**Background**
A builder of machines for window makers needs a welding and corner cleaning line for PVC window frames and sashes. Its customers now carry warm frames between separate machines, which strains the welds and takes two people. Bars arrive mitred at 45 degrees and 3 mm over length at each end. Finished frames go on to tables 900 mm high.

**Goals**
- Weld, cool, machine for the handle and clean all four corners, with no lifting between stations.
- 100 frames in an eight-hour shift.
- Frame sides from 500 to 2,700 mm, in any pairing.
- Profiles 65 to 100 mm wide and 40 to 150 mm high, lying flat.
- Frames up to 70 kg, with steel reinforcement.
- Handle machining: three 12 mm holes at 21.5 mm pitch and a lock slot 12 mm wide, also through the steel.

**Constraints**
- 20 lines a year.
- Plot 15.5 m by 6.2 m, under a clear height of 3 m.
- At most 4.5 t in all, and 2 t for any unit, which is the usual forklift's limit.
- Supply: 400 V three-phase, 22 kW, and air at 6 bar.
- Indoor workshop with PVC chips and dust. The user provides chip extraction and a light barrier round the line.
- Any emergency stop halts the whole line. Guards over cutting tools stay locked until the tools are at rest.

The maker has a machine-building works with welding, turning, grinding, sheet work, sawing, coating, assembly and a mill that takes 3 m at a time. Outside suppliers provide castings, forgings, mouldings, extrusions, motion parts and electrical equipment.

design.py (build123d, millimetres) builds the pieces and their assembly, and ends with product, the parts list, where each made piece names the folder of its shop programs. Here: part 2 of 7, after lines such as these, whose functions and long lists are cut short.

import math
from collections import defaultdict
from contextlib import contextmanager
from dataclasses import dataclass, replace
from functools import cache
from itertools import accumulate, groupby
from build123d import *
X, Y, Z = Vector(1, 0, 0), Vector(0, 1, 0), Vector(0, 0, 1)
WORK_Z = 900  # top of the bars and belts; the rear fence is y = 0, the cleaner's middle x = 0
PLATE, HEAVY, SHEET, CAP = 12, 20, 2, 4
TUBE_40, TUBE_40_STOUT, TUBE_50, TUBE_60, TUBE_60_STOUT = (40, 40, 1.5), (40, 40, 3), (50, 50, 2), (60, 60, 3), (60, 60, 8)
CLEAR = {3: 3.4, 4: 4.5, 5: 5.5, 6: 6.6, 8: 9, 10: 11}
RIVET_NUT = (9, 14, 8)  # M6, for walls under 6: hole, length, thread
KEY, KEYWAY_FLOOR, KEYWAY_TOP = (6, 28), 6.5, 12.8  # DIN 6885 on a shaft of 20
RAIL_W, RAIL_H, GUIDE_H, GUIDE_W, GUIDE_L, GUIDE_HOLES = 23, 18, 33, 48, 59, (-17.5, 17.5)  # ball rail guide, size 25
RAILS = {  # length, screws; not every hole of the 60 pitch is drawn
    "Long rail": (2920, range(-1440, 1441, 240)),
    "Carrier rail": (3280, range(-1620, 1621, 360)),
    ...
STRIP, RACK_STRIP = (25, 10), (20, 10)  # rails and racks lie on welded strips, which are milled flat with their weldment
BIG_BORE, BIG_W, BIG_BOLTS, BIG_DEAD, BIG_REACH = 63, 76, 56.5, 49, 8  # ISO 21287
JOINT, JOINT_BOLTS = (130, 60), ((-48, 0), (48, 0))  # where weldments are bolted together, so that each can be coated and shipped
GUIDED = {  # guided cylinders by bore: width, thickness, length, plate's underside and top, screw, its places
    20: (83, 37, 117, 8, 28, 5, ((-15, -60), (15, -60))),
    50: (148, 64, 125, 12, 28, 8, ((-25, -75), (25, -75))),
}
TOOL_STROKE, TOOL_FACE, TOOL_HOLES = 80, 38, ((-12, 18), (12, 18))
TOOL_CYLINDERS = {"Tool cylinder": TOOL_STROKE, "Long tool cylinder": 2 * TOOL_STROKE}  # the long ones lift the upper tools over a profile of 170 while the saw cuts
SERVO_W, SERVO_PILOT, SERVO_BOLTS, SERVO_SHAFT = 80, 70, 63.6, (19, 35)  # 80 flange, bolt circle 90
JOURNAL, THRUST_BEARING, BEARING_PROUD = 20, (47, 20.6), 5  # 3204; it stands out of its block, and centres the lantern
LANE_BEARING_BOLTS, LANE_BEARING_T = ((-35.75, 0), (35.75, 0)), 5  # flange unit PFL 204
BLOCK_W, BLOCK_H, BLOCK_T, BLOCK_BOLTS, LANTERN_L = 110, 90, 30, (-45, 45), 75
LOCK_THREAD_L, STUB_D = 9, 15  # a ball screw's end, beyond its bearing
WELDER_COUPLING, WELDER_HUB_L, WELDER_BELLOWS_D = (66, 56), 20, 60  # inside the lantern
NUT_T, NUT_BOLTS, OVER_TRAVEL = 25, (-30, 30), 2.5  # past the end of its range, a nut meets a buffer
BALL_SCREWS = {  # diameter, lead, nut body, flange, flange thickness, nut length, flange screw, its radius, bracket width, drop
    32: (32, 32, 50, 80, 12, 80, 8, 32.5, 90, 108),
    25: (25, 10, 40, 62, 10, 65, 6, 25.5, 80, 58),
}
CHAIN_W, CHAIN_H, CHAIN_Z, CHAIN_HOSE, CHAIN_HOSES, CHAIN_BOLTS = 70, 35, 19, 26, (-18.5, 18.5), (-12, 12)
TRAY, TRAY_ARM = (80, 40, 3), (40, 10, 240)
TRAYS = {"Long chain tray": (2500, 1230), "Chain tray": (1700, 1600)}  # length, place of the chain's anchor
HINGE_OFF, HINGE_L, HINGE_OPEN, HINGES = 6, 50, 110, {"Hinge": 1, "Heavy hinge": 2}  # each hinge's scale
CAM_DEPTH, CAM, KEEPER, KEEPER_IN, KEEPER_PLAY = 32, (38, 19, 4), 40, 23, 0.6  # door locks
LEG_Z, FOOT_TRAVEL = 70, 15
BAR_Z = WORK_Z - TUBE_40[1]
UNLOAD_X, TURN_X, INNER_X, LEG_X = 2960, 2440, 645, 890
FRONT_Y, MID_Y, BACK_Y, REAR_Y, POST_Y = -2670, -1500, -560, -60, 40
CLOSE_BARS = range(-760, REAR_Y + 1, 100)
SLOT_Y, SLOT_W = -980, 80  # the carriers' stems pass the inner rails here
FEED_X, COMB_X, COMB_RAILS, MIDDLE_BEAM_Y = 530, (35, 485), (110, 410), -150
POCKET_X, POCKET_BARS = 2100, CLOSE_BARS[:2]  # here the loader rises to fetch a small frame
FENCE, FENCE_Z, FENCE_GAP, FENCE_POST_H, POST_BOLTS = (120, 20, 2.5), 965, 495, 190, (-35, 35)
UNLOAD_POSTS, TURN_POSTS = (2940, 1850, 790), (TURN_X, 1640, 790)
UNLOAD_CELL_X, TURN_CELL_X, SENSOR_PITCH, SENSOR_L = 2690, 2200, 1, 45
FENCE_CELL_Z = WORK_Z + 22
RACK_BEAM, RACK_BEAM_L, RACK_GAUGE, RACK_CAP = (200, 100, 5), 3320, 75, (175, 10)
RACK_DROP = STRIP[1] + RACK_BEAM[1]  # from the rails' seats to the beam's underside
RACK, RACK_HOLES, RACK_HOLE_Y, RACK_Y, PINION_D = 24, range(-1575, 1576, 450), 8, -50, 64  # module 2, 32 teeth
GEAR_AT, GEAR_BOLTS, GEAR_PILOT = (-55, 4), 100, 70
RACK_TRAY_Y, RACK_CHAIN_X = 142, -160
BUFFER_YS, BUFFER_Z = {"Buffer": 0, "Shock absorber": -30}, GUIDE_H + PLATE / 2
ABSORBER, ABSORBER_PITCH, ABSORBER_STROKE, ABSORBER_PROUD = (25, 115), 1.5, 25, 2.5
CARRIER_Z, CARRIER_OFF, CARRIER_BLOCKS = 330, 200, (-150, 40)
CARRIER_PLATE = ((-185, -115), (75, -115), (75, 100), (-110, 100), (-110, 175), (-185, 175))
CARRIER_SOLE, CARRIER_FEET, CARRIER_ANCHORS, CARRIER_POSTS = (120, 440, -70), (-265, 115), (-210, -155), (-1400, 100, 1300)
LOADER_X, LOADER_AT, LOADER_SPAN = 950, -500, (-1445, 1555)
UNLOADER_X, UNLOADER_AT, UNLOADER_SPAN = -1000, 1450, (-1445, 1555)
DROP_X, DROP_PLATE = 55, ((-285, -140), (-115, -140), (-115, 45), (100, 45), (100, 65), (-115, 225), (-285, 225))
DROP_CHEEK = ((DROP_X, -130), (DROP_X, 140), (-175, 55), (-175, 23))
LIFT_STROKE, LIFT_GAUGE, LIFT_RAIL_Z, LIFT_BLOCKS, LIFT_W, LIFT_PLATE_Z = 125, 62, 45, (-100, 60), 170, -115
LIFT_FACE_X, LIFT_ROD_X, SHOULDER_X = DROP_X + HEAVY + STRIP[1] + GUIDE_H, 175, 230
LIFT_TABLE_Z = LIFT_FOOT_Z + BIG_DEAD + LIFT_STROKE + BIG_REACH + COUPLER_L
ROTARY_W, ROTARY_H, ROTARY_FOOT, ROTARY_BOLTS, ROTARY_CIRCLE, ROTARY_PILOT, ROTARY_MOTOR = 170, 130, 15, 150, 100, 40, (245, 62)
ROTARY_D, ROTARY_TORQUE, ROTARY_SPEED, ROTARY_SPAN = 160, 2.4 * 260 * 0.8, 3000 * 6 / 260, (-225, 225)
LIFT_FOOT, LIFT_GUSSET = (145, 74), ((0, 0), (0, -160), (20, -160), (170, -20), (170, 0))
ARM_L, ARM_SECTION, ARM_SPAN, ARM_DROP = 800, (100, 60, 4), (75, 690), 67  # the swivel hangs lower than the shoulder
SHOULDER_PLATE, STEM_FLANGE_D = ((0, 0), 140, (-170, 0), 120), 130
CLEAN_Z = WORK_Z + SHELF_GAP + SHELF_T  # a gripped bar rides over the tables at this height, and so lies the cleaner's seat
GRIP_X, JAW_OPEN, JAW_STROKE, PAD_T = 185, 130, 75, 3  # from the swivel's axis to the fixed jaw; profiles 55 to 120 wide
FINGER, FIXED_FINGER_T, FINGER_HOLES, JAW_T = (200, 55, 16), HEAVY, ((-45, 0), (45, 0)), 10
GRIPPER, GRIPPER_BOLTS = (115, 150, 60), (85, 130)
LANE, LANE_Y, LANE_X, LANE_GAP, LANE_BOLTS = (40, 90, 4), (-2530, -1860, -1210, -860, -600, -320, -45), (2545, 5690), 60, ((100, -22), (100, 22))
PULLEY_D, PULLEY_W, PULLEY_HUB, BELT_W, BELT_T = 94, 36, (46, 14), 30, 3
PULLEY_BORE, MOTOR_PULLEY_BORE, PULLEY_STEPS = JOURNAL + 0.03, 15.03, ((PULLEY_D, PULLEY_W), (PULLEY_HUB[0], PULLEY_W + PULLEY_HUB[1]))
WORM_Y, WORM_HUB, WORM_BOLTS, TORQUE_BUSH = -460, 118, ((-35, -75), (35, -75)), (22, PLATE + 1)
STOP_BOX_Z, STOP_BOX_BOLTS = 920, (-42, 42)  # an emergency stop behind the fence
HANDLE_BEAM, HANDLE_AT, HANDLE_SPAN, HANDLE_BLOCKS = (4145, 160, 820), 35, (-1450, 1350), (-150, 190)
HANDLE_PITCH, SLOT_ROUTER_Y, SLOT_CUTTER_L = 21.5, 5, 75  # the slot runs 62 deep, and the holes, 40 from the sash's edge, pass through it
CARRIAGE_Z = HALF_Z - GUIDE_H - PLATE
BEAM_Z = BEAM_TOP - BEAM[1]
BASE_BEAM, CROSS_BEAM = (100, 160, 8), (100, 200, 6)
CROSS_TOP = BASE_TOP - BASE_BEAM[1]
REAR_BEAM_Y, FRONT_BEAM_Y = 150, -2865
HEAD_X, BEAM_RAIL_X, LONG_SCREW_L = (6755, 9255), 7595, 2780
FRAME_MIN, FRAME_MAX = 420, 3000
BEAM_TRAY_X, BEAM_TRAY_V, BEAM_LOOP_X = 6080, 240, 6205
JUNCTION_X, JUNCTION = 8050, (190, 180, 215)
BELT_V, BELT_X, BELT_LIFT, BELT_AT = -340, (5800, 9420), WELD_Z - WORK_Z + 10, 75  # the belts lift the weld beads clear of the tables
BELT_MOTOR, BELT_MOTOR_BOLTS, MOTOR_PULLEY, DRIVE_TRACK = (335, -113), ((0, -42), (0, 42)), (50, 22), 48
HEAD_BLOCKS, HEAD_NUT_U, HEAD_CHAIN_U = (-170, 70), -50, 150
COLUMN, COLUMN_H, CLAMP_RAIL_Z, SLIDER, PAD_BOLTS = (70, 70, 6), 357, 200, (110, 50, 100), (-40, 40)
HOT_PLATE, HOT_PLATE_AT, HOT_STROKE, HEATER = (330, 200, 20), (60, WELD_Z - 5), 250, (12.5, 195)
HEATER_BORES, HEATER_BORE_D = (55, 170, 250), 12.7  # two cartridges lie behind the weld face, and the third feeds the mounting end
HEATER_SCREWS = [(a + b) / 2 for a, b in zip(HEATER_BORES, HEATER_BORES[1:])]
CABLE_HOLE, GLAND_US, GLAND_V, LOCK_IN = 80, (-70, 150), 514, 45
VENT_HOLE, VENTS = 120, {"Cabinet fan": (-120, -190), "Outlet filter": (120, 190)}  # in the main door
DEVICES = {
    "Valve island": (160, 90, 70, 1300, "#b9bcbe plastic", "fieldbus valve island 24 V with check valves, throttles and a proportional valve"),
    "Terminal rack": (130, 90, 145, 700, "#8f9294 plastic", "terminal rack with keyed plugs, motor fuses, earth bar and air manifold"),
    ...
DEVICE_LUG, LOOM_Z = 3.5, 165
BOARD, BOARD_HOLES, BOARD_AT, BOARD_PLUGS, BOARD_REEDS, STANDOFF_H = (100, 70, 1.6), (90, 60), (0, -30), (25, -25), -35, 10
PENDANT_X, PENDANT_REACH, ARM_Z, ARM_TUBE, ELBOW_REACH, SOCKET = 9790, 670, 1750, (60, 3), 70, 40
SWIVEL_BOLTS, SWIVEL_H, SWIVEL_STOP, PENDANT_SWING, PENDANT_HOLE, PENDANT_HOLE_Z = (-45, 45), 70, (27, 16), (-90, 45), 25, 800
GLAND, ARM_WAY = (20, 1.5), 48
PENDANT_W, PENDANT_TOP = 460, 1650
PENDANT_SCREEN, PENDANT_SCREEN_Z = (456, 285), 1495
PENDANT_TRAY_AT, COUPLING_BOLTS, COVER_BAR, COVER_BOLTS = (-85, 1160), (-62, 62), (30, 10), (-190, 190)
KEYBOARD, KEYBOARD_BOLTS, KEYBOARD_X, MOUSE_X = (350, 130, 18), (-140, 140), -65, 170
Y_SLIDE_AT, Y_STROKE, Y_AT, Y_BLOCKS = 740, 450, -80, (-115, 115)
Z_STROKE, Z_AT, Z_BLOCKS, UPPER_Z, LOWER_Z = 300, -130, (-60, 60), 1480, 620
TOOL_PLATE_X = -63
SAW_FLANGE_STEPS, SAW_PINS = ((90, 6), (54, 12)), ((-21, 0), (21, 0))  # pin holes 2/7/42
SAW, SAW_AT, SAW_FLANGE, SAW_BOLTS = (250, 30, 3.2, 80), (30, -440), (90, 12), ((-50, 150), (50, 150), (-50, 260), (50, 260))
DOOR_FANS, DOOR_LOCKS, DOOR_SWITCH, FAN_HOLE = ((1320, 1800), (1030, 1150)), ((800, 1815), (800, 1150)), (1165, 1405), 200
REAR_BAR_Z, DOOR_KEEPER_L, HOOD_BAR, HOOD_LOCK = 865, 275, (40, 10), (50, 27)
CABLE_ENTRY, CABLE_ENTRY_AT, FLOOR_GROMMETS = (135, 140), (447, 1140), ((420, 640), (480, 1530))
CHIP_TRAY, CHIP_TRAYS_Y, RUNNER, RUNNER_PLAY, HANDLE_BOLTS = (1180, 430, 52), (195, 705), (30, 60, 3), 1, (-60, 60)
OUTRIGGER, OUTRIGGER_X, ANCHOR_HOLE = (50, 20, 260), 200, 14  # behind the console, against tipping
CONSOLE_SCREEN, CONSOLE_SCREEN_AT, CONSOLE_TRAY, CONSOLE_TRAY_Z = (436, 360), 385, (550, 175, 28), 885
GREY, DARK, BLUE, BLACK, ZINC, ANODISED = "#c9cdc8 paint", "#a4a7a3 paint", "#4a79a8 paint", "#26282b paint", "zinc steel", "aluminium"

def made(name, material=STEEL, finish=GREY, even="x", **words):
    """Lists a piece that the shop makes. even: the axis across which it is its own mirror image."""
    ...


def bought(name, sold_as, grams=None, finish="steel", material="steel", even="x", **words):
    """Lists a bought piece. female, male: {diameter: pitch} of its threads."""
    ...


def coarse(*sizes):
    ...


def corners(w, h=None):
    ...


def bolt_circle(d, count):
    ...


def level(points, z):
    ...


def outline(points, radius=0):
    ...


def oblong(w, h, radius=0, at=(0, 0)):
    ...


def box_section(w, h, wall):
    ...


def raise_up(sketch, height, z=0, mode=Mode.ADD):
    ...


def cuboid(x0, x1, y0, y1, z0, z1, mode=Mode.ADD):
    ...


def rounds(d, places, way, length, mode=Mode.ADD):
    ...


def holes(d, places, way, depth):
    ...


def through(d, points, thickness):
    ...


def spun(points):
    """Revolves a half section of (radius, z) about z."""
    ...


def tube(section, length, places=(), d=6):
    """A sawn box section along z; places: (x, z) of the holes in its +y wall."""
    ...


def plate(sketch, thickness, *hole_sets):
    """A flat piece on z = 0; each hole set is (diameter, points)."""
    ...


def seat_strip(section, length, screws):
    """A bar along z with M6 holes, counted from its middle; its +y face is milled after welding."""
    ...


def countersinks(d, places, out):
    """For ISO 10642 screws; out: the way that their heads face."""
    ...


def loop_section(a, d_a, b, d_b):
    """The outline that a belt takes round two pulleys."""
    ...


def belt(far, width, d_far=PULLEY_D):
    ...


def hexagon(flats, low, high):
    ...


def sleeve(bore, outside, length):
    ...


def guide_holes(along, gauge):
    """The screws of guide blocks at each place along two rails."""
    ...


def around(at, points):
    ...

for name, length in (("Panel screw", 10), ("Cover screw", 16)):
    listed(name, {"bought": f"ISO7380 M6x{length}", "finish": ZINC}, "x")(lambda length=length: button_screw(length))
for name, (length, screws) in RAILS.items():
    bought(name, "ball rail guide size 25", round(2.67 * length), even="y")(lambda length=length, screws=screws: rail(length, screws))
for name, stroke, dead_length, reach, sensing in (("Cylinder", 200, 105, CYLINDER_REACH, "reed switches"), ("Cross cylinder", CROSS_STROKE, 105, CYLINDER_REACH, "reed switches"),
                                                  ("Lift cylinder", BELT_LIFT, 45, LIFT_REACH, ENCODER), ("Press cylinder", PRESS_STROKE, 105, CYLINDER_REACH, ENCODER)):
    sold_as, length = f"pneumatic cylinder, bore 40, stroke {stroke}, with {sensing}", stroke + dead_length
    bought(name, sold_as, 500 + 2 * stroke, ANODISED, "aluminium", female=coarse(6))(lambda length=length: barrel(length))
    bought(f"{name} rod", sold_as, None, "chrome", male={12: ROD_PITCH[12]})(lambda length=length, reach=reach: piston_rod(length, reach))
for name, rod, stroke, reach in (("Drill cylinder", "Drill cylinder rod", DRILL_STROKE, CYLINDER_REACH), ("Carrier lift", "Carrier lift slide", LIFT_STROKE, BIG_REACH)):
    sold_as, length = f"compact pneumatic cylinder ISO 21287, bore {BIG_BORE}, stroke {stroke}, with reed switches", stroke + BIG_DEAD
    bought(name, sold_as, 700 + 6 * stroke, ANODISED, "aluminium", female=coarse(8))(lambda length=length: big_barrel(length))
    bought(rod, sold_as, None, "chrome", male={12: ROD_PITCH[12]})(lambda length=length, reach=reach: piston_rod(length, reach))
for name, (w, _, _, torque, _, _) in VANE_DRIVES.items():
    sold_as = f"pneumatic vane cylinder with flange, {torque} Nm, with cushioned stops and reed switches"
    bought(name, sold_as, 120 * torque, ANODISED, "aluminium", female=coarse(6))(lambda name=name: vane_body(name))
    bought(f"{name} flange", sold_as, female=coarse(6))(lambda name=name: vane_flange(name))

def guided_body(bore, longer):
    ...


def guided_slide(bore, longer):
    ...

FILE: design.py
for name, bore, stroke, grams in (*((name, 20, stroke, 550 + 5.5 * stroke) for name, stroke in TOOL_CYLINDERS.items()), ("Stop cylinder", 50, TOOL_STROKE, 4100)):
    sold_as, longer = f"guided pneumatic cylinder, bore {bore}, stroke {stroke}, with reed switches", stroke - TOOL_STROKE
    bought(name, sold_as, round(0.6 * grams), ANODISED, "aluminium")(lambda bore=bore, longer=longer: guided_body(bore, longer))
    bought(f"{name} slide", sold_as, round(0.4 * grams), "chrome", female=coarse(GUIDED[bore][5]))(lambda bore=bore, longer=longer: guided_slide(bore, longer))


SERVO_SOCKET = (54, 100)
SERVO_CORE = (42, 15, 95)  # a rotor's diameter, start and end


def stator_bore(d, core, start, end, face=0):
    holes(d + 0.1, [(0, 0, face)], Z, end + 11 - face)
    holes(core + 1, [(0, 0, start - 1)], Z, end - start + 2)


def rotor(d, out, core, start, end):
    with BuildPart() as part:
        rounds(d, [(0, 0, -out)], Z, out + end + 10)
        rounds(core, [(0, 0, start)], Z, end - start)
    return part.part


def servo(length):
    with BuildPart() as part:
        raise_up(oblong(SERVO_W, SERVO_W, 6), 10)
        with BuildSketch():
            Rectangle(SERVO_W, SERVO_W)
            chamfer(vertices(), 24.5)
        extrude(amount=length - 30)
        rounds(64, [(0, 0, length - 30)], Z, 30)  # encoder
        rounds(SERVO_PILOT - 0.02, [(0, 0, 0)], -Z, 3)
        rounds(22, [(0, SERVO_W / 2, SERVO_SOCKET[1])], Y, SERVO_SOCKET[0] - SERVO_W / 2)  # one keyed socket for power, brake and encoder
        through(7, corners(SERVO_BOLTS), 10)
        stator_bore(SERVO_SHAFT[0], *SERVO_CORE, -3)
    return part.part


SERVOS = {  # length, grams, rated N m at the shaft, brake
    "Welder servo": (225, 6200, 4 * 3 * 0.95, False, "AC servo motor 1 kW 4 Nm with absolute encoder and planetary gearbox 3:1"),  # holds both press cylinders of a beam
    "Cleaner servo": (151, 2900, 2.4, False, "AC servo motor 750 W 2.4 Nm with absolute encoder"),
    "Braked servo": (191, 3700, 2.4, True, "AC servo motor 750 W 2.4 Nm with absolute encoder and 24 V holding brake"),
}
for name, (length, grams, _, _, sold_as) in SERVOS.items():
    bought(name, sold_as, grams - 1000, ANODISED if name == "Welder servo" else BLACK, "aluminium")(lambda length=length: servo(length))
    bought(f"{name} rotor", sold_as, 1000)(lambda: rotor(*SERVO_SHAFT, *SERVO_CORE))


BEARING_END = BLOCK_T + BEARING_PROUD


def ball_screw(d, free):
    """Between two bearing blocks that stand free apart; the motor's stub is at -z."""
    end = free / 2 + BEARING_END
    seat = end - THRUST_BEARING[1]
    with BuildPart() as part:
        rounds(d, [(0, 0, -free / 2)], Z, free)
        rounds(25, [(0, 0, -seat)], Z, 2 * seat)
        rounds(JOURNAL, [(0, 0, -end - LOCK_THREAD_L)], Z, 2 * (end + LOCK_THREAD_L))
        rounds(STUB_D, [(0, 0, -end - 32)], Z, 32)
    return part.part


def ball_nut(size):
    d, _, body, rim, rim_t, length, screw, radius, _, _ = BALL_SCREWS[size]
    with BuildPart() as part:
        spun(((d / 2 + 0.05, -rim_t), (rim / 2, -rim_t), (rim / 2, 0), (body / 2 - 0.01, 0), (body / 2 - 0.01, length - rim_t), (d / 2 + 0.05, length - rim_t)))
        holes(CLEAR[screw], [(-radius, 0, 0), (radius, 0, 0)], -Z, rim_t)
    return part.part


def screw_buffer(size, length):
    """Its spigot sits in a bearing block, whose inner face is z = 0."""
    bore, body, spigot = size / 2 + 0.5, BALL_SCREWS[size][2] / 2, THRUST_BEARING[0] / 2 - 2.98
    with BuildPart() as part:
        spun(((bore, 8), (spigot, 8), (spigot, 0), (26, 0), (26, -4), (body, -4), (body, -length), (bore, -length)))
    return part.part


SCREW_AXES = {  # size, length between the blocks, stroke
    "Long ball screw": (32, LONG_SCREW_L, FRAME_MAX - FRAME_MIN),
    "Cleaner Y ball screw": (25, RAILS["Cleaner Y rail"][0] - 2 * BLOCK_T, Y_STROKE),
    "Cleaner Z ball screw": (25, RAILS["Cleaner Z rail"][0] - 2 * BLOCK_T, Z_STROKE),
}
for name, (size, free, stroke) in SCREW_AXES.items():
    rim_t, nut_l = BALL_SCREWS[size][4:6]
    for end, nut_end in (("motor", NUT_T / 2 + rim_t), ("far", nut_l - rim_t - NUT_T / 2)):
        length = (free - stroke) / 2 - nut_end - OVER_TRAVEL
        bought(f"{name} {end} buffer", f"polyurethane end buffer for ball screw {size}, {length:g} long", None, "#c9a14a plastic", "TPU")(lambda size=size, length=length: screw_buffer(size, length))
    ends = [{"male": True, "d": JOURNAL, "pitch": 1, "from": [0, 0, side * (free / 2 + BEARING_END)], "to": [0, 0, side * (free / 2 + BEARING_END + LOCK_THREAD_L)]} for side in (-1, 1)]
    bought(name, f"ball screw {size} x {BALL_SCREWS[size][1]} with machined ends", threads=ends)(lambda size=size, free=free: ball_screw(size, free))
for size in BALL_SCREWS:
    bought(f"Ball nut {size}", f"ball screw {size} x {BALL_SCREWS[size][1]} with machined ends")(lambda size=size: ball_nut(size))

THRUST, INSERT = "double-row angular contact ball bearing 3204, sealed", "self-aligning flange bearing PFL 204, sealed, with clamp collar"
bought("Thrust bearing outer", THRUST, 110)(lambda: sleeve(31.1, *THRUST_BEARING))
bought("Thrust bearing inner", THRUST, 50)(lambda: sleeve(JOURNAL, 31, THRUST_BEARING[1]))
bought("Lock nut", "self-locking shaft nut M20x1", 20, "blackened steel", female={JOURNAL: 1})(lambda: sleeve(JOURNAL, 30, 8))


@bought("Lane bearing outer", INSERT, 170, ZINC)
def make_lane_bearing_outer():
    with BuildPart() as part:
        raise_up(loop_section((0, 0), 64, LANE_BEARING_BOLTS[1], 19) + loop_section((0, 0), 64, LANE_BEARING_BOLTS[0], 19), LANE_BEARING_T)
        spun(((0, 0), (28, 0), (28, 10), (24, 16), (0, 16)))
        through(30.1, [(0, 0)], 16)
        through(CLEAR[8], LANE_BEARING_BOLTS, LANE_BEARING_T)
    return part.part


@bought("Lane bearing inner", INSERT, 100)
def make_lane_bearing_inner():
    with BuildPart() as part:
        spun(((JOURNAL / 2, 0), (15, 0), (15, 18), (20, 18), (20, 28), (JOURNAL / 2, 28)))
    return part.part


bought("Torque bush", "rubber-metal bush 9 x 22 with steel sleeves", 20, "black rubber")(lambda: sleeve(CLEAR[8], TORQUE_BUSH[0] + 0.04, TORQUE_BUSH[1]))


@bought("Coupling", "bellows coupling 18 Nm with clamp hubs, 15 and 19 bore", 120, ANODISED, "aluminium")
def make_coupling():
    with BuildPart() as part:
        spun(((7.5, 0), (22, 0), (22, 15), (18, 15), (18, 30), (22, 30), (22, 45), (SERVO_SHAFT[0] / 2, 45), (SERVO_SHAFT[0] / 2, 22), (7.5, 22)))
    return part.part


@bought("Welder coupling", "short bellows coupling 60 Nm with M8 clamp hubs, 15 and 19 bore", 330, ANODISED, "aluminium")
def make_welder_coupling():
    """Its lower hub stops on the journal's end. Both clamp screws are tightened to 40 N m; they aren't drawn"""
    d, length = WELDER_COUPLING
    with BuildPart() as part:
        rounds(WELDER_BELLOWS_D, [(0, 0, 0)], Z, length)
        rounds(d, [(0, 0, 0), (0, 0, length - WELDER_HUB_L)], Z, WELDER_HUB_L)
        through(STUB_D, [(0, 0)], WELDER_HUB_L)
        holes(SERVO_SHAFT[0], [(0, 0, length)], -Z, length - WELDER_HUB_L)
    return part.part


RACK_SET, GEAR_SERVO = "hardened rack and pinion set, module 2, 32 teeth", "AC servo motor 750 W with absolute encoder and right-angle planetary gearbox 10:1"


@bought("Rack", RACK_SET, finish="blackened steel")
def make_rack():
    with BuildPart() as part:
        cuboid(-RAILS["Carrier rail"][0] / 2, RAILS["Carrier rail"][0] / 2, 0, RACK - 2.1, 0, RACK)
        through(7, [(x, RACK_HOLE_Y) for x in RACK_HOLES], RACK)
    return part.part


bought("Pinion", RACK_SET, finish="blackened steel")(lambda: sleeve(21.96, PINION_D, 26))  # shrunk on hot, so that no force passes through the gearbox
bought("Gear servo shaft", GEAR_SERVO)(lambda: rotor(22, GUIDE_H + PLATE - 3, 60, 15, 50))


@bought("Gear servo", GEAR_SERVO, 6200, BLACK, "aluminium", even="y")
def make_gear_servo():
    with BuildPart() as part:
        raise_up(oblong(GEAR_BOLTS + 15, GEAR_BOLTS + 15, 8), 8)
        raise_up(oblong(84, 84, 8), 110)
        extrude(Plane.YZ * oblong(SERVO_W, SERVO_W, 10, (0, 68)), -200)
        rounds(GEAR_PILOT - 0.1, [(0, 0, 0)], -Z, 5)
        through(CLEAR[6], corners(GEAR_BOLTS), 8)
        stator_bore(22, 60, 15, 50, -5)
    return part.part


@bought("Buffer", "rubber buffer 30 x 20 with M8 stud", 30, "black rubber", "rubber", male=coarse(8))
def make_buffer():
    with BuildPart() as part:
        spun(((0, -10), (4, -10), (4, 0), (15, 0), (13, 20), (0, 20)))
    return part.part


@bought("Shock absorber", "self-compensating shock absorber M25 x 1.5, stroke 25, 200 J, with lock nut", 340, "blackened steel",
        threads=[{"male": True, "d": ABSORBER[0], "pitch": ABSORBER_PITCH, "from": [0, 0, ABSORBER_PROUD], "to": [0, 0, ABSORBER_PROUD - ABSORBER[1]]}])
def make_shock_absorber():
    d, length = ABSORBER
    with BuildPart() as part:
        rounds(d, [(0, 0, ABSORBER_PROUD)], -Z, length)
        rounds(10, [(0, 0, ABSORBER_PROUD)], Z, ABSORBER_STROKE)
        hexagon(32, -RACK_CAP[1] - 8, -RACK_CAP[1])
    return part.part


ROTARY = "rotary actuator: AC servo motor 750 W with absolute encoder, cycloidal reducer 260:1, output bearing for 1600 Nm, and feed-through for cable and air"
GRIPPER_UNIT = f"pneumatic gripper cylinder, twin bore 50, stroke {JAW_STROKE}, with reed switches"
FLANGE_BOLTS = bolt_circle(ROTARY_CIRCLE, 6)


@bought("Rotary table", ROTARY, 10500, BLACK, "aluminium", "y")
def make_rotary_table():
    with BuildPart() as part:
        raise_up(oblong(ROTARY_W, ROTARY_W, 10), ROTARY_FOOT)
        rounds(ROTARY_D, [(0, 0, 0)], Z, ROTARY_H - 15)
        extrude(Plane.YZ * oblong(SERVO_W, SERVO_W, 10, (0, ROTARY_MOTOR[1])), ROTARY_MOTOR[0])
        through(CLEAR[8], corners(ROTARY_BOLTS), ROTARY_FOOT)
        holes(100.1, [(0, 0, 60)], Z, ROTARY_H)
    return part.part


@bought("Rotary flange", ROTARY, 3500, female=coarse(8))
def make_rotary_flange():
    with BuildPart() as part:
        pilot = ROTARY_PILOT / 2 - 0.02
        spun(((0, 60.1), (50, 60.1), (50, ROTARY_H - 14.9), (60, ROTARY_H - 14.9), (60, ROTARY_H), (pilot, ROTARY_H), (pilot, ROTARY_H + 4), (pilot - 1, ROTARY_H + 5), (0, ROTARY_H + 5)))
        holes(8, level(FLANGE_BOLTS, ROTARY_H), -Z, 14)
    return part.part


JAW_RODS, JAW_Z = (-30, 30), 1 + FINGER[1] / 2


@bought("Gripper", GRIPPER_UNIT, 2200, ANODISED, "aluminium", "y")
def make_gripper():
    length, w, h = GRIPPER
    with BuildPart() as part:
        raise_up(oblong(length, w, 4), h)
        holes(16.1, [(length / 2, y, JAW_Z) for y in JAW_RODS], -X, length - 5)
        through(CLEAR[8], corners(*GRIPPER_BOLTS), h)
        holes(14, level(corners(*GRIPPER_BOLTS), h), -Z, 9)
    return part.part


@bought("Gripper jaw", GRIPPER_UNIT, 900, even="y", female=coarse(6))
def make_gripper_jaw():
    length, w, _ = GRIPPER
    with BuildPart() as part:
        cuboid(length / 2, length / 2 + JAW_T, -w / 2, w / 2, 1, 1 + FINGER[1])
        rounds(16, [(length / 2, y, JAW_Z) for y in JAW_RODS], -X, length - 7)
        holes(6, [(length / 2, y, JAW_Z) for y, _ in FINGER_HOLES], X, JAW_T)
    return part.part


bought("Jaw pad", "self-adhesive rubber pad, 3 thick, cut to size", None, "black rubber", "rubber", "z")(lambda: plate(oblong(FINGER[0] - 4, FINGER[1] - 4, 3), PAD_T, (16, FINGER_HOLES)))


# Their crown of 0.3, which keeps the belts on track, isn't drawn
IDLER, HEAD_PULLEY = (f"crowned {kind} pulley 94 with two sealed ball bearings on an M12 stud" for kind in ("idler", "twin-track"))


def stud_axle(width):
    with BuildPart() as part:
        spun(((0, -2 * PLATE), (6, -2 * PLATE), (6, 0), (15, 0), (15, 1.9), (10, 1.9), (10, width + 2.1), (15, width + 2.1), (15, width + 5), (0, width + 5)))
    return part.part


bought("Idler axle", IDLER, male=coarse(12))(lambda: stud_axle(PULLEY_W))
bought("Idler", IDLER, 600, ANODISED, "aluminium")(lambda: sleeve(20.1, PULLEY_D, PULLEY_W))
bought("Head pulley axle", HEAD_PULLEY, male=coarse(12))(lambda: stud_axle(DRIVE_TRACK + 28))
bought("Head pulley", HEAD_PULLEY, 1100, ANODISED, "aluminium")(lambda: sleeve(20.1, PULLEY_D, DRIVE_TRACK + 28))
CONVEYOR = "PU conveyor belt 30 x 3 with fabric back, finger-spliced"  # a new one is spliced in place
bought("Cooling belt", CONVEYOR, None, "#f2f2ee plastic", "TPU", "z")(lambda: belt((LANE_X[1] - LANE_X[0], 0), BELT_W))
bought("Discharge belt", CONVEYOR, None, "#f2f2ee plastic", "TPU", "z")(lambda: belt((BELT_X[1] - BELT_X[0], 0), BELT_W))
bought("Drive belt", "endless elastic flat belt 16 x 3, stretched on to its pulleys", None, "black rubber", "rubber", "z")(lambda: belt(BELT_MOTOR, 16, MOTOR_PULLEY[0]))

WORM, FLAT_MOTOR = "worm gear motor 0.37 kW 400 V, 30:1, keyed hollow shaft", "flat gear motor 120 W 400 V, 30:1"


@bought("Worm gearmotor", WORM, 8500, "#5c7f9e paint", "aluminium", female=coarse(8))
def make_worm_gearmotor():
    with BuildPart() as part:
        raise_up(oblong(100, 145, 12, (0, -27.5)), 100)
        rounds(50, [(0, -100, 50)], -Y, 15)
        rounds(135, [(0, -112, 50)], -Y, 210)
        cuboid(60, 105, -230, -140, 10, 90)  # terminal box
        through(35.1, [(0, 0)], 100)
        through(8, WORM_BOLTS, 16)
    return part.part


@bought("Worm gearmotor hub", WORM, female=coarse(6))
def make_worm_gearmotor_hub():
    with BuildPart() as part:
        r, collar = PULLEY_BORE / 2, PULLEY_HUB[0] / 2
        spun(((r, 0), (17.5, 0), (17.5, WORM_HUB - PULLEY_HUB[1]), (collar, WORM_HUB - PULLEY_HUB[1]), (collar, WORM_HUB), (r, WORM_HUB)))
        cuboid(-KEY[0] / 2, KEY[0] / 2, 0, KEYWAY_TOP, 0, WORM_HUB, Mode.SUBTRACT)
        holes(6, [(0, 0, WORM_HUB - PULLEY_HUB[1] / 2)], Y, collar)
    return part.part


bought("Belt motor shaft", FLAT_MOTOR)(lambda: rotor(15, DRIVE_TRACK - LANE[0] / 2 + MOTOR_PULLEY[1] / 2, 55, 20, 45))


@bought("Belt motor", FLAT_MOTOR, 2600, "#5a58c8 paint", "aluminium", female=coarse(6))
def make_belt_motor():
    with BuildPart() as part:
        rounds(110, [(0, 0, 0)], Z, 64)
        fillet(part.edges().sort_by(Axis.Z)[-1], 10)
        stator_bore(15, 55, 20, 45)
        through(6, BELT_MOTOR_BOLTS, 12)
    return part.part


@bought("Chain bracket", "energy chain end bracket 70 x 35 with strain relief", None, "black plastic", "PA6", "y")
def make_chain_bracket():
    """It stands on z = 0; the chain leaves toward -x."""
    with BuildPart() as part:
        cuboid(-45, 12, -CHAIN_W / 2, CHAIN_W / 2, 0, 3)
        cuboid(-45, -15, -CHAIN_W / 2, CHAIN_W / 2, 0, CHAIN_H + 3)
        holes(CHAIN_HOSE + 1, [(-45, y, CHAIN_Z) for y in CHAIN_HOSES], X, 30)
        through(CLEAR[6], [(0, y) for y in CHAIN_BOLTS], 3)
    return part.part


def rack_chain(at):
    """The loop's place on a rack axis whose carriage stands at the place given."""
    return (at + RACK_CHAIN_X - RACK_BEAM_L / 2) / 2 - 20


RACK_TRAY_X, Y_TRAY_Y, Y_LOOP_Y = -1680, -3450, -3400
RACK_CHAIN_H = RACK_DROP - TRAY[2] + GUIDE_H + PLATE + CHAIN_H
CHAINS = {  # upper run, lower run, height, the moving end lies on its anchor
    "Beam chain": (FRONT_BEAM_Y - Y_LOOP_Y, Y_TRAY_Y + TRAYS["Chain tray"][1] - Y_LOOP_Y, BEAM_Z - TRAY_ARM[1] - CROSS_TOP - TRAY[2], False),
    "Head chain": (HEAD_X[0] - HEAD_CHAIN_U - BEAM_LOOP_X, BEAM_TRAY_X + TRAYS["Long chain tray"][1] - BEAM_LOOP_X, CARRIAGE_Z - BEAM_Z - TRAY[2], False),
    **{f"{name} chain": (at + RACK_CHAIN_X - rack_chain(at), RACK_TRAY_X + TRAYS["Chain tray"][1] - rack_chain(at), RACK_CHAIN_H, True)
       for name, at in (("Loader", LOADER_AT), ("Unloader", UNLOADER_AT), ("Handle", HANDLE_AT))},
}


@bought("Heater", "triple cartridge heater 230 V 2000 W with thermocouple, thermal cut-out and earth lead", 700, even="y")
def make_heater():
    """The cartridges are loose in the bar that keeps them in and covers their leads, so that the plate can grow"""
    with BuildPart() as part:
        cuboid(HEATER_BORES[0] - 10, HEATER_BORES[-1] + 10, -9, 9, 0, 12)
        rounds(HEATER[0] - 0.1, [(x, 0, 0) for x in HEATER_BORES], -Z, HEATER[1])
        through(CLEAR[5], [(x, 0) for x in HEATER_SCREWS], 12)
    return part.part


ROUTER, ANGLE_ROUTER = "router motor 500 W 400 V 14000 rpm with thermal protector", "router motor 500 W 400 V 14000 rpm with angle head and thermal protector"

ROUTER_W, ROUTER_NOSE, SPINDLE_NOSE, TOOL_TIP = 50, 60, 15, 130


def router_body(nose):
    raise_up(oblong(ROUTER_W, ROUTER_W, 6), 100 + nose, -100)
    holes(CLEAR[5], [(x, -ROUTER_W / 2, z) for x, z in TOOL_HOLES], Y, ROUTER_W)


def spindle():
    """Its nose is z = 0 to 15, tapped for a tool's shank."""
    with BuildPart() as part:
        spun(((0, -15), (6, -15), (6, 0.5), (9, 0.5), (9, SPINDLE_NOSE), (4, SPINDLE_NOSE), (4, 1), (0, 1)))
    return part.part


def cutter(reach, d, point=0):
    with BuildPart() as part:
        spun(((0, -12), (4, -12), (4, 0), (7, 0), (7, 5), (d / 2, 5), (d / 2, reach - point), *([(0, reach)] if point else [(d / 2 - 0.5, reach + 0.2), (0, reach)])))
        extrude(Pos(0, 0, 8) * (oblong(d, d, 0, (d / 2 + 1, d / 2 + 1)) + oblong(d, d, 0, (-d / 2 - 1, -d / 2 - 1))), reach, dir=Z, mode=Mode.SUBTRACT)  # flutes
    return part.part


@bought("Router", ROUTER, 1300, ANODISED, "aluminium")
def make_router():
    with BuildPart() as part:
        router_body(ROUTER_NOSE)
        holes(12.1, [(0, 0, ROUTER_NOSE)], -Z, 16)
    return part.part


@bought("Angle router", ANGLE_ROUTER, 1600, ANODISED, "aluminium")
def make_angle_router():
    with BuildPart() as part:
        router_body(ROUTER_NOSE)
        cuboid(-15, 15, -15, 15, ROUTER_NOSE, TOOL_TIP + 13)
        holes(12.1, [(-15, 0, TOOL_TIP)], X, 16)
    return part.part


bought("Router spindle", ROUTER, female=coarse(8))(spindle)
bought("Angle router spindle", ANGLE_ROUTER, female=coarse(8))(spindle)
bought("Router cutter", "carbide router cutter 12 with M8 shank", male=coarse(8))(lambda: cutter(TOOL_TIP - ROUTER_NOSE - SPINDLE_NOSE, 12))
bought("Slot cutter", "long carbide router cutter 12 with M8 shank", male=coarse(8))(lambda: cutter(SLOT_CUTTER_L, 12))
bought("Angle router cutter", "carbide router cutter 6 with M8 shank", male=coarse(8))(lambda: cutter(27, 6))
SAW_MOTOR = "saw motor 1.8 kW 400 V 5200 rpm with thermal protector and spring-applied brake 2 Nm"  # it stops the blade in 3 s
DRILL_HEAD = "drill motor 1.1 kW 400 V with thermal protector and geared three-spindle head, 900 rpm"


@bought("Saw motor", SAW_MOTOR, 9000, ANODISED, "aluminium")
def make_saw_motor():
    """The blade's upper face is z = 0; the foot lies toward -y."""
    with BuildPart() as part:
        raise_up(oblong(84, 110, 12, (0, -5)), 290, 40)
        cuboid(-60, 60, TOOL_PLATE_X, TOOL_PLATE_X + 10, 130, 280)
        holes(CLEAR[8], [(x, TOOL_PLATE_X, z) for x, z in SAW_BOLTS], Y, 10)
        stator_bore(40, 50, 90, 250, 40)
    return part.part


@bought("Saw arbor", SAW_MOTOR, male={20: 1})
def make_saw_arbor():
    with BuildPart() as part:
        low = -SAW[2] - SAW_FLANGE[1]
        spun(((0, low - 10), (10, low - 10), (10, low + 1), (SAW[1] / 2 - 0.02, low + 1), (SAW[1] / 2 - 0.02, 0), (SAW_FLANGE[0] / 2, 0), (SAW_FLANGE[0] / 2, 6), (20, SAW_FLANGE[1]),
              (20, 90), (25, 90), (25, 250), (20, 250), (20, 260), (0, 260)))
        rounds(6.9, level(SAW_PINS, 0), -Z, SAW[2] - 0.2)
    return part.part


bought("Saw nut", "arbor nut M20x1", 50, "blackened steel", female={20: 1})(lambda: sleeve(20, 40, 9))


@bought("Saw blade", "carbide saw blade 250 x 30 x 3.2, 80 teeth", finish="chrome")
def make_saw_blade():
    d, bore, t, teeth = SAW
    edge = [(r * math.cos(a), r * math.sin(a)) for k in range(teeth) for r, a in ((d / 2 - 8, 2 * math.pi * k / teeth), (d / 2, 2 * math.pi * (k + 0.1) / teeth))]
    return plate(outline(edge), t, (bore, [(0, 0)]), (7, SAW_PINS))


DRILL_OFF, DRILL_NOSE, DRILL_TIP, DRILL_LEAD = -55, -75, -232, 6  # long enough for a sash 150 high; the middle drill leads, so that two at most cut the steel reinforcement at once


@bought("Drill head", DRILL_HEAD, 8500, "#55585a paint", "aluminium")
def make_drill_head():
    """Its foot is screwed under the slider, whose underside is z = 0."""
    with BuildPart() as part:
        cuboid(-55, 55, -35, 18, -10, 0)
        raise_up(oblong(84, 92, 6, (0, DRILL_OFF - 25)), -DRILL_NOSE, DRILL_NOSE)
        raise_up(oblong(SERVO_W, SERVO_W, 14, (0, DRILL_OFF - 31)), 240)
        countersinks(6, [(x, 0, -10) for x in PAD_BOLTS], -Z)
        holes(12.1, [(x * HANDLE_PITCH, DRILL_OFF, DRILL_NOSE) for x in (-1, 0, 1)], Z, 16)
    return part.part


bought("Drill spindle", DRILL_HEAD, female=coarse(8))(spindle)
for name, lead in (("Drill", 0), ("Middle drill", DRILL_LEAD)):
    reach = DRILL_NOSE - SPINDLE_NOSE - DRILL_TIP + lead
    bought(name, f"handle drill 12 x {reach} for PVC and steel, with M8 shank", male=coarse(8))(lambda reach=reach: cutter(reach, 12, 3.5))


def hinge_half(side, size):
    """A weld-on hinge along x; its leaves lie on z = -HINGE_OFF x size."""
    with BuildPart() as part:
        cuboid(-HINGE_L / 2, HINGE_L / 2, *sorted((side * 1.5, side * 15)), -HINGE_OFF, 2 - HINGE_OFF)
        for x, length in ((-10, 20),) if side > 0 else ((-HINGE_L / 2, 14.9), (10.1, 14.9)):
            rounds(7, [(x, 0, 0)], X, length)
            cuboid(x, x + length, *sorted((side * 1.5, side * 3.5)), -HINGE_OFF, 0)
        if side > 0:
            holes(4.15, [(-10, 0, 0)], X, 20)
        else:
            rounds(4, [(-11, 0, 0)], X, 22)
            extrude(Plane.YZ.offset(10.1) * outline(((-1.5, -5), (-1.5, 16), (-4, 16), (-15, -5))), 14.9, dir=X)  # stop
        scale(by=size, about=(0, 0, 0))
    return part.part


for name, size in HINGES.items():
    for piece, side in ((name, -1), (f"{name} leaf", 1)):
        bought(piece, f"weld-on hinge {size * HINGE_L} with stop")(lambda side=side, size=size: hinge_half(side, size))


def panel_part(head, behind=40):
    """Something that stands in a 22.5 hole; head is its half section above the panel."""
    with BuildPart() as part:
        spun(((0, -behind), (10, -behind), (10, -14), (11, -14), (11, 0), *head))
    return part.part


KNOB = ((15, 0), (15, 8), (12, 8), (12, 13), (0, 14))
PANEL_PARTS = {
    **{f"{colour} button": (f"illuminated push button 24 V, {colour.lower()}", f"{tint} plastic", KNOB)
       for colour, tint in (("Green", "#35d048"), ("Yellow", "#eddc20"), ("Blue", "#6f78ea"), ("Orange", "#f08a5a"))},
    "Emergency stop": ("emergency stop button, two channels", "#c8141a plastic", ((15, 0), (15, 14), (22, 16), (22, 26), (14, 32), (0, 33))),
    "Main switch": ("main switch 400 V 40 A, lockable, with door interlock", "#c8141a plastic", ((33, 0), (33, 8), (24, 10), (20, 36), (0, 36))),
    "Signal lamp": ("signal lamp 24 V 3 W", "#f4f4f4 plastic", ((24, 0), (24, 22), (29, 26), (29, 92), (22, 100), (0, 100))),
    "Aerial": ("wireless aerial for remote service", "#e4e4e4 plastic", ((14, 0), (14, 20), (4, 26), (3, 125), (0, 125))),
}
for name, (sold_as, finish, head) in PANEL_PARTS.items():
    bought(name, sold_as, 70, finish, "PA6", male={22: 1.5})(lambda head=head: panel_part(head))
bought("Ring nut", "ring nut M22x1.5", 5, "black plastic", "PA6", female={22: 1.5})(lambda: sleeve(22, 30, 6))


CAM_LOCK = "cabinet cam lock with key and friction brake"


@bought("Door lock", CAM_LOCK, 45, "chrome", "zinc", male={22: 1.5})
def make_door_lock():
    with BuildPart() as part:
        spun(((6.03, 0.1 - CAM_DEPTH), (10, 0.1 - CAM_DEPTH), (10, -14), (11, -14), (11, 0), (14, 0), (14, 5), (10, 7.9), (6.03, 7.9)))
    return part.part


@bought("Lock insert", CAM_LOCK, 35, "chrome", "zinc", female=coarse(6))
def make_lock_insert():
    with BuildPart() as part:
        spun(((3, -CAM_DEPTH), (6, -CAM_DEPTH), (6, 8), (9, 8), (9, 14), (0, 14), (0, 10 - CAM_DEPTH), (3, 10 - CAM_DEPTH)))
        cuboid(-1.5, 1.5, -6, 6, 10, 14, Mode.SUBTRACT)
    return part.part


@bought("Lock cam", "cam 38 for cabinet lock", finish=ZINC, even="y")
def make_lock_cam():
    """The square that clocks it on the insert isn't drawn"""
    reach, w, t = CAM
    return plate(oblong(reach + w / 2, w, 6, (reach / 2 - w / 4, 0)), t, (CLEAR[6], [(0, 0)]))


@bought("Hood lock", "guard lock with permanent magnet 500 N, released by 24 V, and two monitoring contacts", 330, ZINC)
def make_hood_lock():
    d, high = HOOD_LOCK
    with BuildPart() as part:
        spun(((CLEAR[6] / 2, 0), (d / 2, 0), (d / 2, high), (5.5, high), (5.5, high - 7), (CLEAR[6] / 2, high - 7)))
    return part.part


@bought("Cable gland", "cable gland M20x1.5 with strain relief", 12, "#8f9294 plastic", "PA6", male=dict([GLAND]))
def make_cable_gland():
    with BuildPart() as part:
        rounds(GLAND[0], [(0, 0, -8)], Z, 8)
        hexagon(24, 0, 22)
        holes(10.5, [(0, 0, -8)], Z, 30)
    return part.part


@bought("Sensor", "photocell M12, 24 V", 30, "chrome", "brass", male={12: SENSOR_PITCH})
def make_sensor():
    with BuildPart() as part:
        rounds(12, [(0, 0, 0)], Z, SENSOR_L)
    return part.part


@bought("Grommet", "rubber grommet with cord grip for an 80 hole", None, "black rubber", "rubber")
def make_grommet():
    """The membrane that the cables pierce, and that grips them, isn't drawn"""
    with BuildPart() as part:
        r = CABLE_HOLE / 2
        spun(((r - 3, -SHEET - 2), (r + 0.7, -SHEET - 2), (r + 0.7, -SHEET), (r, -SHEET), (r, 0), (r + 4, 0), (r + 4, 3), (r - 3, 3)))
    return part.part


@bought("Cable entry", "rubber cable entry frame with cord grips", None, "black rubber", "rubber")
def make_cable_entry():
    """Its membranes aren't drawn"""
    w, h = CABLE_ENTRY
    with BuildPart() as part:
        for grow, z, high in ((1.4, -SHEET - 2, 2), (0, -SHEET, SHEET), (8, 0, 3)):
            raise_up(oblong(w + grow, h + grow, 10 + grow / 2), high, z)
        raise_up(oblong(w - 6, h - 6, 7), 3 + SHEET + 2, -SHEET - 2, Mode.SUBTRACT)
    return part.part


@bought("Stop box", "emergency stop button in a housing, two channels", 250, "#e0c020 plastic", "PA6")
def make_stop_box():
    with BuildPart() as part:
        raise_up(oblong(68, 68, 6), 50)
        raise_up(oblong(20, 98, 3), DEVICE_LUG)
        spun(((0, 50), *((r, 50 + z) for r, z in PANEL_PARTS["Emergency stop"][2])))
        through(CLEAR[4], [(0, y) for y in STOP_BOX_BOLTS], DEVICE_LUG)
    return part.part


@bought("Tray handle", "bow handle, 120 between its M6 holes", 90, "black plastic", "PA6", female=coarse(6))
def make_tray_handle():
    with BuildPart() as part:
        extrude(Plane.XZ * (oblong(140, 80, 14) - oblong(100, 56, 6)), 9, both=True)
        cuboid(-80, 80, -10, 10, -50, 0, Mode.SUBTRACT)
        through(6, [(x, 0) for x in HANDLE_BOLTS], 12)
    return part.part


def device(w, h, depth):
    with BuildPart() as part:
        raise_up(oblong(w, h, 3), depth)
        raise_up(oblong(20, h + 28, 3), DEVICE_LUG)
        cuboid(6 - w / 2, w / 2 - 6, -h / 2, 14 - h / 2, depth - 20, depth, Mode.SUBTRACT)  # plug-in terminals
        through(CLEAR[4], [(0, side * (h / 2 + 7)) for side in (-1, 1)], DEVICE_LUG)
    return part.part


for name, (w, h, depth, grams, finish, sold_as) in DEVICES.items():
    bought(name, sold_as, grams, finish, "PC-ABS V0")(lambda w=w, h=h, depth=depth: device(w, h, depth))


@bought("Standoff", "hexagon standoff M3x10, male and female", 2, "brass", "brass", male=coarse(3), female=coarse(3))
def make_standoff():
    with BuildPart() as part:
        hexagon(5.5, 0, STANDOFF_H)
        rounds(3, [(0, 0, 0)], -Z, 3.5)
        holes(3, [(0, 0, STANDOFF_H)], -Z, 7)
    return part.part


def screen_bolts(w):
    return [(side * (w / 2 - 14), 0) for side in (-1, 1)]


def screen_frame(w, h):
    with BuildPart() as part:
        raise_up(oblong(w, h, 4), 12)
        raise_up(oblong(w - 62, h - 42), 55, -55)
        raise_up(oblong(w - 44, h - 44), 2, 10, Mode.SUBTRACT)
        through(6, screen_bolts(w), 9)
    return part.part


for name, (w, h) in (("Pendant", PENDANT_SCREEN), ("Console", CONSOLE_SCREEN)):
    sold_as = f"fanless panel PC, 19 inch, {w} x {h}, 24 V 40 W"
    bought(f"{name} screen", sold_as, 5000, BLACK, "aluminium", female=coarse(6))(lambda w=w, h=h: screen_frame(w, h))
    bought(f"{name} display", sold_as, 600, "#f1f3f5 plastic", "glass")(lambda w=w, h=h: plate(oblong(w - 47, h - 47), 2))


@bought("Keyboard", "industrial wireless keyboard with brass inserts", 700, "#35373a plastic", "ABS", female=coarse(6))
def make_keyboard():
    w, h, t = KEYBOARD
    with BuildPart() as part:
        raise_up(oblong(w, h, 6), t)
        with BuildSketch(Plane.XY.offset(t)):
            with GridLocations(21.5, 22, 15, 5):
                Rectangle(18, 18)
        extrude(amount=3)
        through(6, [(x, 0) for x in KEYBOARD_BOLTS], 10)
    return part.part


@bought("Mouse", "industrial wireless trackball mouse with brass inserts", 150, "#26282b plastic", "ABS", female=coarse(6))
def make_mouse():
    with BuildPart() as part:
        raise_up(oblong(64, 110, 24), 32)
        fillet(part.edges().group_by(Axis.Z)[-1], 14)
        through(6, [(0, 0)], 10)
    return part.part


def filter_vent(hole, front, behind):
    with BuildPart() as part:
        raise_up(oblong(hole + 36, hole + 36, 8), front)
        raise_up(oblong(hole - 2, hole - 2), behind, -behind)
        for y in range(16 - hole // 2, hole // 2 - 15, 24):
            cuboid(10 - hole / 2, hole / 2 - 10, y - 7, y + 7, -behind, front, Mode.SUBTRACT)
        through(6, screen_bolts(hole + 48), 10)
    return part.part


for name, sold_as, grams, size in (("Filter fan", "filter fan 230 V 20 W", 1100, (FAN_HOLE, 12, 60)), ("Cabinet fan", "surface filter fan 230 V 20 W, 100 m3/h,", 800, (VENT_HOLE, 45, 12)),
                                   ("Outlet filter", "outlet filter", 200, (VENT_HOLE, 12, 12))):
    bought(name, f"{sold_as} with brass inserts", grams, "#dcd9d2 plastic", "ABS", female=coarse(6))(lambda size=size: filter_vent(*size))


@bought("Junction box", "louvred junction box with mains terminals, earth bar, line filter and air coupling", 6000, DARK)
def make_junction_box():
    w, d, h = JUNCTION
    with BuildPart() as part:
        raise_up(oblong(w, d, 5), h)
        raise_up(oblong(w + 50, 60, 5), 4)
        for z in (60, 105, 150):
            extrude(Plane.YZ * outline(((-d / 2, z), (-d / 2, z + 18), (-d / 2 - 8, z))), 55, both=True)
        through(CLEAR[6], [(side * (w / 2 + 13), 0) for side in (-1, 1)], 4)
    return part.part


ARM_SWIVEL = "support arm swivel base for tube 60, with friction brake and stops"
ARM_BORE = ARM_TUBE[0] + 0.2


def sector(radius, start, end):
    return outline([(0, 0), *((radius * math.cos(math.radians(a)), radius * math.sin(math.radians(a))) for a in (start, (2 * start + end) / 3, (start + 2 * end) / 3, end))])


@bought("Swivel base", ARM_SWIVEL, None, GREY, "aluminium", female=coarse(6))
def make_swivel_base():
    with BuildPart() as part:
        spun(((34, 0), (56, 0), (56, 10), (38, 10), (38, 22), (30, 22), (30, 6), (34, 6)))
        holes(6, [(39, 0, SWIVEL_STOP[1])], -X, 10)
        through(CLEAR[8], [(0, y) for y in SWIVEL_BOLTS], 10)
    return part.part


@bought("Swivel socket", ARM_SWIVEL, None, GREY, "aluminium", female=coarse(6))
def make_swivel_socket():
    with BuildPart() as part:
        spun(((0, 2), (33, 2), (33, 5.9), (29.93, 5.9), (29.93, 22.05), (38, 22.05), (38, SWIVEL_H), (0, SWIVEL_H)))
        tip, z = SWIVEL_STOP
        beyond = math.degrees(math.atan2(3, tip))
        with BuildSketch(Plane.XY.offset(z - 3.5)):
            add(sector(45, -PENDANT_SWING[1] - beyond, beyond - PENDANT_SWING[0]))
            Circle(tip - 0.5, mode=Mode.SUBTRACT)
        extrude(amount=7, mode=Mode.SUBTRACT)  # the stop screw's track
        through(ARM_WAY, [(0, 0)], SWIVEL_H)
        holes(ARM_BORE, [(0, 0, SWIVEL_H)], -Z, SOCKET)
        holes(6, [(0, 39, SWIVEL_H - SOCKET / 2)], -Y, 78)
    return part.part


ELBOW_BACK = (Z - X).normalized()


def elbow(flanged):
    """Its legs run toward +x and -z from the origin."""
    down = ARM_Z - PENDANT_TOP if flanged else ELBOW_REACH
    with BuildPart() as part:
        for d, mode in ((76, Mode.ADD), (ARM_WAY, Mode.SUBTRACT)):
            Sphere(d / 2, mode=mode)
            rounds(d - 2, [(0, 0, 0)], X, ELBOW_REACH, mode)
            rounds(d - 2, [(0, 0, 0)], -Z, down, mode)
        holes(ARM_BORE, [(ELBOW_REACH, 0, 0)], -X, SOCKET - 8)
        holes(6, [(ELBOW_REACH - 14, 38, 0)], -Y, 76)
        holes(4, [ELBOW_BACK * 39], -ELBOW_BACK, 10)
        if flanged:
            raise_up(oblong(160, 80, 8), 10, -down)
            holes(ARM_WAY - 2, [(0, 0, -down)], Z, 10)
            holes(6, [(x, 0, -down) for x in COUPLING_BOLTS], Z, 10)
        else:
            holes(ARM_BORE, [(0, 0, -ELBOW_REACH)], Z, SOCKET - 8)
            holes(6, [(0, 38, 14 - ELBOW_REACH)], -Y, 76)
    return part.part


bought("Arm elbow", "support arm elbow for tube 60", 800, GREY, "aluminium", female=coarse(4, 6))(lambda: elbow(False))
bought("Arm coupling", "support arm angle coupling for tube 60", 1000, GREY, "aluminium", female=coarse(4, 6))(lambda: elbow(True))


@bought("Elbow cap", "support arm elbow cap", None, "black plastic", "PA6", "y")
def make_elbow_cap():
    with BuildPart() as part:
        Sphere(42)
        Sphere(38.02, mode=Mode.SUBTRACT)
        cuboid(-45, -2, -30, 30, 2, 45, Mode.INTERSECT)
        holes(8, [ELBOW_BACK * 41], ELBOW_BACK, 2)
        holes(CLEAR[4], [ELBOW_BACK * 36], ELBOW_BACK, 6)
    return part.part


# ================================================================ made pieces: tables
def length_of(span):
    return span[1] - span[0]


@made("Foot plate", even="z")
def make_foot_plate():
    return plate(oblong(50, 50, 4), PLATE, (12, [(0, 0)]))


@made("Table leg")
def make_table_leg():
    return tube(TUBE_40, BAR_Z - LEG_Z)


@made("Back leg")
def make_back_leg():
    return tube(TUBE_50, BAR_Z - LEG_Z)


@made("End rail")
def make_end_rail():
    return tube(TUBE_40, POST_Y - FRONT_Y + 40)


@made("Front side rail")
def make_front_side_rail():
    return tube(TUBE_40, SLOT_Y - SLOT_W / 2 - FRONT_Y + 20)


@made("Rear side rail")
def make_rear_side_rail():
    return tube(TUBE_40, POST_Y + 20 - SLOT_Y - SLOT_W / 2)


@made("Unloading bar")
def make_unloading_bar():
    return tube(TUBE_40, UNLOAD_X - INNER_X - 40)


@made("Turning bar")
def make_turning_bar():
    return tube(TUBE_40, TURN_X - INNER_X - 40)


@made("Short turning bar")
def make_short_turning_bar():
    return tube(TUBE_40, POCKET_X - INNER_X - 40)


@made("Pocket rail")
def make_pocket_rail():
    return tube(TUBE_40, BACK_Y - POCKET_BARS[0])


@made("Middle bar")
def make_middle_bar():
    return tube(TUBE_40, length_of(COMB_X))


@made("Comb rail")
def make_comb_rail():
    return tube(TUBE_40_STOUT, MIDDLE_BEAM_Y - TUBE_60[0] / 2 - CLOSE_BARS[0] + 20)


MIDDLE_BEAM_X = LEG_X - 20 - 2 * PLATE


@made("Middle beam")
def make_middle_beam():
    return tube(TUBE_60, 2 * MIDDLE_BEAM_X)


@made("Joint plate", even="z")
def make_joint_plate():
    return plate(oblong(*JOINT, 4), PLATE, (CLEAR[8], JOINT_BOLTS))


@made("Joint pad", even="z")
def make_joint_pad():
    return plate(oblong(*JOINT, 4), PLATE, (8, JOINT_BOLTS))


@made("Unloading brace")
def make_unloading_brace():
    return tube(TUBE_40, UNLOAD_X - LEG_X - 40)


@made("Turning brace")
def make_turning_brace():
    return tube(TUBE_40, TURN_X - LEG_X - 40)


@made("Side brace")
def make_side_brace():
    return tube(TUBE_40, BACK_Y - MID_Y - 45)


@made("Back brace")
def make_back_brace():
    return tube(TUBE_40, REAR_Y - BACK_Y - 50)


@made("Carrier sole")
def make_carrier_sole():
    w, length, y = CARRIER_SOLE
    return plate(oblong(w, length, 10, (0, y)), HEAVY, (12, [(0, y) for y in CARRIER_FEET]), (ANCHOR_HOLE, [(0, y) for y in CARRIER_ANCHORS]))


CARRIER_SOLE_Z = LEG_Z - PLATE


@made("Beam post")
def make_beam_post():
    return tube(CROSS_BEAM, CARRIER_Z - RACK_DROP - CARRIER_SOLE_Z - HEAVY)


def fence_post(length, fence_z, taps=()):
    with BuildPart() as part:
        raise_up(box_section(*TUBE_40_STOUT), length)
        for d, side in ((CLEAR[6], -1), (11, 1)):  # the screws' heads pass through the back wall
            holes(d, [(0, side * 20, fence_z + z) for z in POST_BOLTS], -Y * side, TUBE_40_STOUT[2] + 1)
        for z in taps:
            holes(4, [(0, 20, z)], -Y, TUBE_40_STOUT[2] + 1)
    return part.part


@made("Fence post")
def make_fence_post():
    return fence_post(FENCE_POST_H, FENCE_Z - WORK_Z)


def table_fence(end, posts, cell_x, down):
    """down: 1 if its x points down, -1 if up."""
    with BuildPart() as part:
        add(tube(FENCE, end - FENCE_GAP, [(z, x - FENCE_GAP) for x in posts for z in POST_BOLTS], RIVET_NUT[0]))
        holes(12, [(down * (FENCE_Z - FENCE_CELL_Z), -FENCE[1] / 2, cell_x - FENCE_GAP)], Y, FENCE[1])
    return part.part


@made("Unloading fence", finish=DARK)
def make_unloading_fence():
    return table_fence(UNLOAD_X, UNLOAD_POSTS, UNLOAD_CELL_X, -1)


@made("Turning fence", finish=DARK)
def make_turning_fence():
    return table_fence(TURN_X + 20, TURN_POSTS, TURN_CELL_X, 1)


# ================================================================ rack axes
@made("Rack beam")
def make_rack_beam():
    return tube(RACK_BEAM, RACK_BEAM_L)


def half_strip(section, screws):
    """From the beam's middle to the rail's end. The gantry mill takes 3000 at a time, so a seat is in two lengths"""
    length = RAILS["Carrier rail"][0] / 2
    return seat_strip(section, length, [x - length / 2 for x in screws if x > 0])


@made("Carrier rail seat")
def make_carrier_rail_seat():
    return half_strip(STRIP, RAILS["Carrier rail"][1])


@made("Rack seat")
def make_rack_seat():
    return half_strip(RACK_STRIP, RACK_HOLES)


@made("Rack beam cap", even="z")
def make_rack_beam_cap():
    taps = ((8, [(BUFFER_YS["Buffer"], BUFFER_Z)]), (ABSORBER[0], [(BUFFER_YS["Shock absorber"], BUFFER_Z)]))
    return plate(oblong(RACK_BEAM[0], RACK_CAP[0], 8, (0, RACK_CAP[0] / 2 - RACK_DROP)), RACK_CAP[1], *taps)


@made("Tray arm")
def make_tray_arm():
    w, t, length = TRAY_ARM
    with BuildPart() as part:
        raise_up(oblong(w, t), length)
        holes(6, [(x, -t / 2, 25) for x in CHAIN_BOLTS], Y, t)
    return part.part


def chain_tray(length, anchor):
    w, h, wall = TRAY
    with BuildPart() as part:
        raise_up(outline(((-w / 2, 0), (w / 2, 0), (w / 2, h), (w / 2 - wall, h), (w / 2 - wall, wall), (wall - w / 2, wall), (wall - w / 2, h), (-w / 2, h))), length)
        holes(CLEAR[6], [(x, 0, anchor) for x in CHAIN_BOLTS], Y, wall)
    return part.part


@made("Chain tray")
def make_chain_tray():
    return chain_tray(*TRAYS["Chain tray"])


@made("Long chain tray")
def make_long_chain_tray():
    return chain_tray(*TRAYS["Long chain tray"])


def rack_carriage(shape, blocks, *more):
    return plate(outline(shape, 5), PLATE, (CLEAR[6], guide_holes(blocks, RACK_GAUGE)), (GEAR_PILOT + 0.3, [GEAR_AT]),
                 (6, around(GEAR_AT, corners(GEAR_BOLTS)) + [(RACK_CHAIN_X, RACK_TRAY_Y + y) for y in CHAIN_BOLTS]), *more)


@made("Carrier plate", finish=BLACK, even="z")
def make_carrier_plate():
    return rack_carriage(CARRIER_PLATE, CARRIER_BLOCKS)


@made("Drop plate", finish=BLACK, even="z")
def make_drop_plate():
    return plate(outline(DROP_PLATE), HEAVY)


@made("Drop cheek", finish=BLACK, even="z")
def make_drop_cheek():
    return plate(outline(DROP_CHEEK), PLATE)


@made("Lift rail seat", finish=BLACK)
def make_lift_rail_seat():
    return seat_strip(STRIP, *RAILS["Lift rail"])


LIFT_CYLINDER_BOLTS = around((LIFT_ROD_X - DROP_X - HEAVY, 0), corners(BIG_BOLTS))
LIFT_PLATE_BOLTS = [(y, z) for z, y in guide_holes(LIFT_BLOCKS, LIFT_GAUGE)]


@made("Lift foot", finish=BLACK, even="z")
def make_lift_foot():
    return plate(oblong(*LIFT_FOOT, 0, (LIFT_FOOT[0] / 2, 0)), HEAVY, (CLEAR[8], LIFT_CYLINDER_BOLTS))


@made("Lift plate", finish=BLACK, even="z")
def make_lift_plate():
    return plate(oblong(LIFT_W, LIFT_TABLE_Z - LIFT_PLATE_Z, 0, (0, (LIFT_TABLE_Z + LIFT_PLATE_Z) / 2)), PLATE, (CLEAR[6], LIFT_PLATE_BOLTS))


@made("Lift table", finish=BLACK, even="z")
def make_lift_table():
    span = (LIFT_FACE_X, SHOULDER_X + ROTARY_W / 2)
    return plate(oblong(length_of(span), LIFT_W, 0, (sum(span) / 2, 0)), HEAVY, (8, around((SHOULDER_X, 0), corners(ROTARY_BOLTS))), (12, [(LIFT_ROD_X, 0)]))


@made("Lift gusset", finish=BLACK, even="z")
def make_lift_gusset():
    return plate(outline(LIFT_GUSSET), PLATE)


@made("Shoulder plate", even="z")
def make_shoulder_plate():
    return plate(loop_section(*SHOULDER_PLATE), HEAVY, (ROTARY_PILOT + 0.2, [(0, 0)]), (CLEAR[8], FLANGE_BOLTS))


@made("Carrier arm")
def make_carrier_arm():
    return tube(ARM_SECTION, length_of(ARM_SPAN))


@made("Arm stub")
def make_arm_stub():
    return tube(ARM_SECTION, ARM_DROP + HEAVY)


@made("Wrist plate", even="z")
def make_wrist_plate():
    span = (-ROTARY_W / 2, ARM_L - ARM_SPAN[1] + ARM_SECTION[1] + 10)
    return plate(oblong(length_of(span), ROTARY_W, 10, (sum(span) / 2, 0)), HEAVY, (8, corners(ROTARY_BOLTS)))


@made("Stem flange", finish=BLACK, even="z")
def make_stem_flange():
    with BuildPart() as part:
        rounds(STEM_FLANGE_D, [(0, 0, 0)], Z, PLATE)
        through(ROTARY_PILOT + 0.2, [(0, 0)], PLATE)
        through(CLEAR[8], FLANGE_BOLTS, PLATE)
    return part.part


SHOULDER_Z = LIFT_TABLE_Z + HEAVY + ROTARY_H
SHELF_Z = CLEAN_Z - LIFT_STROKE - CARRIER_Z - (SHOULDER_Z - ARM_DROP + ROTARY_H)  # its top, over the swivel's flange
